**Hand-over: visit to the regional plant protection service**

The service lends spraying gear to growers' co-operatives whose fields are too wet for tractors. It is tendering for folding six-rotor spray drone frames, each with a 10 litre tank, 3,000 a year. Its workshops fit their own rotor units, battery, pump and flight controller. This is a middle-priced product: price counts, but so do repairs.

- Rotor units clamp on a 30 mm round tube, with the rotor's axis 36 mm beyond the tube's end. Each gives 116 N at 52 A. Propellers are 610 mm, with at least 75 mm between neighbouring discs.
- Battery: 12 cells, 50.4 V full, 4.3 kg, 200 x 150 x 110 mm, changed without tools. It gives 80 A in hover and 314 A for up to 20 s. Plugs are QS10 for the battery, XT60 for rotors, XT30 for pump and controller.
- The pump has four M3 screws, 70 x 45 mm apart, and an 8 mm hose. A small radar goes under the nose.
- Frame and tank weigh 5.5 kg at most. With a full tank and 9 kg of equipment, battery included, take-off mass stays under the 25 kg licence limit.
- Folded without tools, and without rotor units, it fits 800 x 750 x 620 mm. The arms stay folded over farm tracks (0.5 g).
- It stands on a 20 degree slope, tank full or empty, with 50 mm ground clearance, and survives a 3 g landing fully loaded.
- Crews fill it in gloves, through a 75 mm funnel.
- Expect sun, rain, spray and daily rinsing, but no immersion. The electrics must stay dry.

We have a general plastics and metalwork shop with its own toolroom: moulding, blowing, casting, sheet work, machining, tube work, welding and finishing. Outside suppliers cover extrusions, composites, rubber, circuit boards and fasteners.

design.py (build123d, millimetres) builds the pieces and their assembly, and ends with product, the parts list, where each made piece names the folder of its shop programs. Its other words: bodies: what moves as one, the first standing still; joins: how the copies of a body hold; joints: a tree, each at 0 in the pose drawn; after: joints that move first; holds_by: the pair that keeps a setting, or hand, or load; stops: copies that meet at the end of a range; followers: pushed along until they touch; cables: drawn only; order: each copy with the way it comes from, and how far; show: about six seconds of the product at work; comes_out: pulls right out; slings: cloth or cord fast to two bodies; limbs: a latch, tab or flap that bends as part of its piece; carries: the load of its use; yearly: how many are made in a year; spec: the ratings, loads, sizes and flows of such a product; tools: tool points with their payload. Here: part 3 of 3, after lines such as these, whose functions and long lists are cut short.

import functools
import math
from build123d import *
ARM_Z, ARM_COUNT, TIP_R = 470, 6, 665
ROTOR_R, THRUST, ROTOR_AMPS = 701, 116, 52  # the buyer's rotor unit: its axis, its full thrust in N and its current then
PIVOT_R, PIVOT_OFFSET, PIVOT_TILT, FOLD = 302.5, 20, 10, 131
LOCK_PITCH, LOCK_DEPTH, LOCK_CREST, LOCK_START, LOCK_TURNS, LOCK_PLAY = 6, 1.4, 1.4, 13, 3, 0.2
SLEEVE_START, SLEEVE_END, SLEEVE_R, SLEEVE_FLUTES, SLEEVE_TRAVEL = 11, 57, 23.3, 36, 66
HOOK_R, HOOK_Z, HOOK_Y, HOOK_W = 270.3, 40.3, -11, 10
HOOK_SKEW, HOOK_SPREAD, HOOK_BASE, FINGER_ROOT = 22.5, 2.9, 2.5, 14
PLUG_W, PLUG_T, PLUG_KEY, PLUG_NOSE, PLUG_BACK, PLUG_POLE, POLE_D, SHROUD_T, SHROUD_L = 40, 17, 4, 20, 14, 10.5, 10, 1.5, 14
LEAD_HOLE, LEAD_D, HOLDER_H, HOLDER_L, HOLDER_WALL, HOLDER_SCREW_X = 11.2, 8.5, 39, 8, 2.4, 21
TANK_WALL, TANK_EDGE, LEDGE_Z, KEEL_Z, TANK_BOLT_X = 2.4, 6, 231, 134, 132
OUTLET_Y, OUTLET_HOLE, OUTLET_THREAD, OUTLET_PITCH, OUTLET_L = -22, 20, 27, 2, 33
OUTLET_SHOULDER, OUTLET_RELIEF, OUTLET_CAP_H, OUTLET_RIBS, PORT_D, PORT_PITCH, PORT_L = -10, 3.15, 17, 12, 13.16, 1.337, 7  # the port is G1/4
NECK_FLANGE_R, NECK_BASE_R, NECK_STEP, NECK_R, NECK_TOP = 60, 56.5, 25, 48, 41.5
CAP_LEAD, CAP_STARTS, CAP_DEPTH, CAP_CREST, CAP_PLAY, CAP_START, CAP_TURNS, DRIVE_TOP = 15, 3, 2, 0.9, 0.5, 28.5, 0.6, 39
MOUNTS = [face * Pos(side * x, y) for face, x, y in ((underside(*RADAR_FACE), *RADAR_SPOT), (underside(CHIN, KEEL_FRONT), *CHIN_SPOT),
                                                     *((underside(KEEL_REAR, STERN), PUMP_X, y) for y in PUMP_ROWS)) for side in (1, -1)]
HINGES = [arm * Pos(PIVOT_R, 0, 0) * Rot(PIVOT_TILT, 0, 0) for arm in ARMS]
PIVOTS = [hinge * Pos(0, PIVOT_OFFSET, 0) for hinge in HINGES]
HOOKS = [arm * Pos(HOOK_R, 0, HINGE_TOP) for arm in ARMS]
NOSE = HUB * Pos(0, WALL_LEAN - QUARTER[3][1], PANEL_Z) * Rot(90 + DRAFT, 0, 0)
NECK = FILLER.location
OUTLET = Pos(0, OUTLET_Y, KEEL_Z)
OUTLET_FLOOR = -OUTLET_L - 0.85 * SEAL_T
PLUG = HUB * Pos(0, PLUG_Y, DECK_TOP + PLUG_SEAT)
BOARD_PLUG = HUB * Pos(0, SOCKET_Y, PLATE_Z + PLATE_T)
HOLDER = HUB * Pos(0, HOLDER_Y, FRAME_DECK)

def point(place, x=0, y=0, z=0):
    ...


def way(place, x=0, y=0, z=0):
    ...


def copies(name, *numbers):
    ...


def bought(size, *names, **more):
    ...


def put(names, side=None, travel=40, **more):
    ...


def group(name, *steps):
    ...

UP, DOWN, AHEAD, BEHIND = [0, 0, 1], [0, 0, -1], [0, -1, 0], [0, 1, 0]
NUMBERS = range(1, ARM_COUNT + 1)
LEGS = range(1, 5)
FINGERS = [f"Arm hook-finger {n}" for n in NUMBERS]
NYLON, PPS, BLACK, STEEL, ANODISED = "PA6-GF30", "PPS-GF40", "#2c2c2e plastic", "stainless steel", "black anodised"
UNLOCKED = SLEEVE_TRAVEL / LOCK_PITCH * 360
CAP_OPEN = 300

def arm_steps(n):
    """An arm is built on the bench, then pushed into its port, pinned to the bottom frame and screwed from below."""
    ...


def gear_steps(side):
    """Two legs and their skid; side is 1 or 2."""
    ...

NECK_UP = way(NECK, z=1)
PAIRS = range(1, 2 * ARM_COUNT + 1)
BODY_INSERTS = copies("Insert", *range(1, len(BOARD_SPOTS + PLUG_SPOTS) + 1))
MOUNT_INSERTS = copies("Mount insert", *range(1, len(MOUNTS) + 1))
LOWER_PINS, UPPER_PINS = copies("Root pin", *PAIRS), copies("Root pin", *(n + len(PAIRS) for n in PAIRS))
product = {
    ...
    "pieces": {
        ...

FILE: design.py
        **bought("ISO7380 M3x12", "Hook screw", "Clip screw", finish=STEEL), **bought("ISO7380 M3x10", "Holder screw", finish=STEEL),
        **bought("ISO7380 M3x14", "Tee screw", "Clamp screw", "Root screw", finish=STEEL), **bought("ISO7380 M3x35", "Skid screw", finish=STEEL), **bought("ISO7380 M5x14", "Leg screw", finish=STEEL),
        **bought("ISO4762 M2x10", "Panel screw", finish="black stainless steel"), **bought("ISO4762 M3x6", "Canopy screw", finish=STEEL), **bought("ISO4762 M3x25", "Ring screw", finish=STEEL),
        **bought("ISO4762 M4x45", "Pivot bolt", finish=STEEL), **bought("ISO4762 M5x20", "Tank bolt", finish=STEEL),
        **bought("ISO4032 M2", "Panel nut", finish=STEEL), **bought("ISO10511 M3", "Skid nut", "Tee nut", "Clamp nut", "Clip nut", "Ring nut", "Holder nut", finish=STEEL),
        **bought("ISO10511 M4", "Pivot nut", finish=STEEL),
    },
    "bodies": {"frame": ["Body-1"],
               **{f"arm {n}": [f"Moving hinge-{n}", f"Outer arm-{n}"] for n in NUMBERS},
               **{f"sleeve {n}": [f"Lock sleeve-{n}"] for n in NUMBERS},
               "cap": ["Filler cap-1", "Cap seal-1", "Vent button-1", "Vent valve-1"]},
    "joins": [*[[name, "Body-1", "press"] for name in BODY_INSERTS],  # all inserts are knurled, and melted in
              *[[f"Tank insert-{n}", f"Tank clamp-{n}", "press"] for n in LEGS], *[[name, "Tank-1", "press"] for name in MOUNT_INSERTS],
              *[[pin, held, "press"] for frame, pins in (("Bottom frame-1", LOWER_PINS), ("Top frame-1", UPPER_PINS)) for k, pin in enumerate(pins) for held in (frame, f"Inner arm-{k // 2 + 1}")],
              *[[f"Plate nut-{n}", "Equipment plate-1", "press"] for n in (1, 2)], ["Board socket-1", "Power board-1", "solder"],
              *[[f"Fixed hinge-{n}", f"Inner arm-{n}", "glue"] for n in NUMBERS],
              *[[f"Drain valve-{n}", "Body-1", "snap"] for n in (1, 2)], ["Plug seal-1", "Battery plug-1", "press"],
              *[[f"Arm bung-{n}", f"Inner arm-{n}", "press"] for n in NUMBERS],
              *[[f"Leg plug-{n}", f"Leg-{n}", "glue"] for n in LEGS],
              ["Tail window-1", "Body-1", "glue"], ["Grommet-1", "Body-1", "snap"],
              *[[f"Outer arm-{n}", f"Moving hinge-{n}", "glue"] for n in NUMBERS],
              *[[f"Pivot bush-{n}", f"Fixed hinge-{n}", "press"] for n in NUMBERS],
              *[[f"Port seal-{n}", f"Inner arm-{n}", "press"] for n in NUMBERS],
              *[[f"Leg pin-{n}", f"Leg plug-{n}", "press"] for n in LEGS],
              *[[f"{name}-{n}", f"Skid-{(n + 1) // 2}", "press"] for name in ("Skid pad", "Skid cap") for n in LEGS],
              *[[f"{name}-{n}", f"Leg-{n}", "clamp"] for name in ("Skid tee", "Tank clamp") for n in LEGS],
              *[[f"Lead clip-{n}", f"Leg-{n + n % 2}", "clamp"] for n in LEGS],
              *[[name, "Tank-1", "weld"] for name in ("Filler neck-1", "Outlet neck-1")],  # spin welds
              ["Neck ring-1", "Filler neck-1", "snap"], ["Cap seal-1", "Filler cap-1", "press"],
              ["Vent button-1", "Filler cap-1", "snap"], ["Vent valve-1", "Filler cap-1", "press"]],
    "joints": [*[{"name": f"fold {n}", "type": "hinge", "on": "frame", "moves": f"arm {n}", "at": point(pivot), "axis": way(pivot, z=1), "range": [0, FOLD],
                  "after": {f"lock {n}": UNLOCKED}, "holds_by": [f"Lock sleeve-{n}", f"Fixed hinge-{n}"]} for n, pivot in zip(NUMBERS, PIVOTS)],
               # A sleeve leaves its thread after four turns, and then slides without turning
               *[{"name": f"lock {n}", "type": "screw", "on": f"arm {n}", "moves": f"sleeve {n}", "at": point(hinge, SLEEVE_START), "axis": way(hinge, 1), "pitch": LOCK_PITCH,
                  "range": [0, UNLOCKED], "comes_out": True} for n, hinge in zip(NUMBERS, HINGES)],
               {"name": "filler", "type": "screw", "on": "frame", "moves": "cap", "at": point(NECK, z=NECK_TOP), "axis": NECK_UP, "pitch": CAP_LEAD, "range": [0, CAP_OPEN], "comes_out": True}],
    "stops": [*[{"joint": f"fold {n}", "at": 0, "between": [f"Outer arm-{n}", f"Fixed hinge-{n}"]} for n in NUMBERS],
              *[{"joint": f"fold {n}", "at": FOLD, "between": [f"Outer arm-{n}", f"Arm hook-{n % ARM_COUNT + 1}"]} for n in NUMBERS]],
    # Each hook's finger springs up over the neighbour's tube as that swings in; the arm is then past the top of its leaning swing, and its weight keeps it there
    "limbs": [{"name": FINGERS[n - 1], "of": f"Arm hook-{n}", "box": [[-25, HOOK_Y - HOOK_W, FINGER_ROOT], [20, HOOK_Y + HOOK_W, 50]],
               "at": point(hook, -18, HOOK_Y, FINGER_ROOT), "axis": way(hook, y=-1), "range": [0, 7]} for n, hook in zip(NUMBERS, HOOKS)],
    "followers": [{"joint": FINGERS[n % ARM_COUNT], "between": [FINGERS[n % ARM_COUNT], f"Outer arm-{n}"], "toward": -1} for n in NUMBERS],
    "slings": [["Tether-1", "frame", "cap"]],
    # Supply: the buyer's 12-cell battery, 44.4 V (50.4 V full), 80 A in hover and 314 A at full thrust, through the battery plug, two 6 AWG silicone leads
    # (3 K a second at full thrust, good to 200 C) and the board plug to J1 of the power board, which is laid out for that peak. Both plugs are keyed QS10 (400 A peak), screwed down.
    # From there: J2 to J7 (XT60, 60 A peak), one for each rotor unit (52 A peak), whose own lead runs through its arm; J8 (XT30, 5 A fuse) for the pump, by the grommet;
    # J9 (XT30, 3.15 A fuse) for the flight controller on the equipment plate. Both fuses break 1500 A DC. Pulling the battery's lead from the battery plug cuts them all.
    # As on any aircraft of the kind the rotors' rail has no fuse; the battery must bring its own cut-off, which has still to be agreed with the service.
    "cables": [{"d": LEAD_D, "finish": finish, "through": [["frame", point(PLUG, s * PLUG_POLE, 0, PLUG_BACK), UP], ["frame", point(HOLDER, s * PLUG_POLE, 0, HOLDER_H), AHEAD],
                                                           ["frame", point(BOARD_PLUG, s * PLUG_POLE, 0, PLUG_BACK), DOWN]]} for s, finish in ((-1, "red rubber"), (1, "black rubber"))],
    "order": [put("Body-1"), put(BODY_INSERTS, UP), put(["Grommet-1", *copies("Drain valve", 1, 2)], UP), put("Tail window-1", BEHIND),
              put("Nose panel-1", way(NOSE, z=1)), put(copies("Panel screw", 1, 2), way(NOSE, z=1)), put(copies("Panel nut", 1, 2), way(NOSE, z=-1), 10),
              put("Bottom frame-1", UP, 50), *[step for n in NUMBERS for step in arm_steps(n)],
              group("top", put("Top frame-1"), put("Lead holder-1", UP), put(copies("Holder screw", 1, 2), UP), put(copies("Holder nut", 1, 2), DOWN)), put("@top", UP),
              put(UPPER_PINS, UP), put(copies("Frame screw", *PAIRS), UP), put(copies("Canopy post", *NUMBERS), UP),
              *gear_steps(1), *gear_steps(2),
              group("board", put("Power board-1"), put("Board socket-1", UP)), put("@board", UP, 80), put(copies("Board screw", 1, 2), UP), put(copies("Standoff", *LEGS), UP),
              group("plate", put("Equipment plate-1"), put(copies("Plate nut", 1, 2), DOWN)), put("@plate", UP), put(copies("Plate screw", *LEGS), UP),
              group("plug", put("Battery plug-1"), put("Plug seal-1", DOWN)), put("@plug", UP, 60), put("Board plug-1", UP, 60), put(copies("Plug screw", *LEGS), UP),
              group("cap", put("Filler cap-1"), put("Cap seal-1", way(NECK, z=-1))),
              group("tank", put("Tank-1"), put("Battery strap-1", UP), *[put(name, way(mount, z=1), 15) for name, mount in zip(MOUNT_INSERTS, MOUNTS)], put("Filler neck-1", NECK_UP), put("Outlet neck-1", DOWN),
                    put("Strainer-1", DOWN), put("Outlet gasket-1", DOWN), put("Outlet cap-1", DOWN), put("Outlet elbow-1", DOWN)),
              put("@tank", DOWN, 250), put(copies("Tank spacer", *LEGS), DOWN), put(copies("Tank bolt", *LEGS), DOWN, 50),
              put("Neck ring-1", NECK_UP),
              group("lid", put("@cap"), put("Tether-1", NECK_UP), put("Vent button-1", NECK_UP), put("Vent valve-1", way(NECK, z=-1))),
              put("@lid", NECK_UP, lead=CAP_LEAD, at=point(NECK)), put("Ring screw-1", [1, 0, 0]), put("Ring nut-1", [-1, 0, 0], 15),
              put("Canopy gasket-1", UP), put("Canopy-1", UP), put(copies("Canopy screw", *NUMBERS), UP)],
    "show": [{"move": {f"lock {n}": UNLOCKED for n in NUMBERS}, "seconds": 1.2}, {"move": {f"fold {n}": FOLD for n in NUMBERS}, "seconds": 1.8},
             {"move": {f"fold {n}": 0 for n in NUMBERS}, "seconds": 1.6}, {"move": {f"lock {n}": 0 for n in NUMBERS}, "seconds": 1.2},
             {"move": {"filler": CAP_OPEN}, "seconds": 0.8}, {"move": {"filler": 0}, "seconds": 0.8}],
    "tools": [{"on": "Tank-1", "at": [0, OUTLET_Y, LEDGE_Z], "payload_kg": 10}],
    "carries": [{"on": ["Tank-1"], "newtons": 140}],  # 10 litres and the battery
    "spec": {"grams": 4436, "volts": 50.4, "size": [None, None, 547],
             "flows": [{"of": "water", "bar": 0.02, "in": point(NECK, z=NECK_STEP), "out": point(OUTLET, 20, 0, OUTLET_FLOOR - PORT_L - 22)}],
             "loads": [{"on": "Outer arm-1", "newtons": round(THRUST * (ROTOR_R - PIVOT_R) / (TIP_R - 10 - PIVOT_R)), "way": UP, "at": [TIP_R - 10, 0, ARM_Z]}]},
}
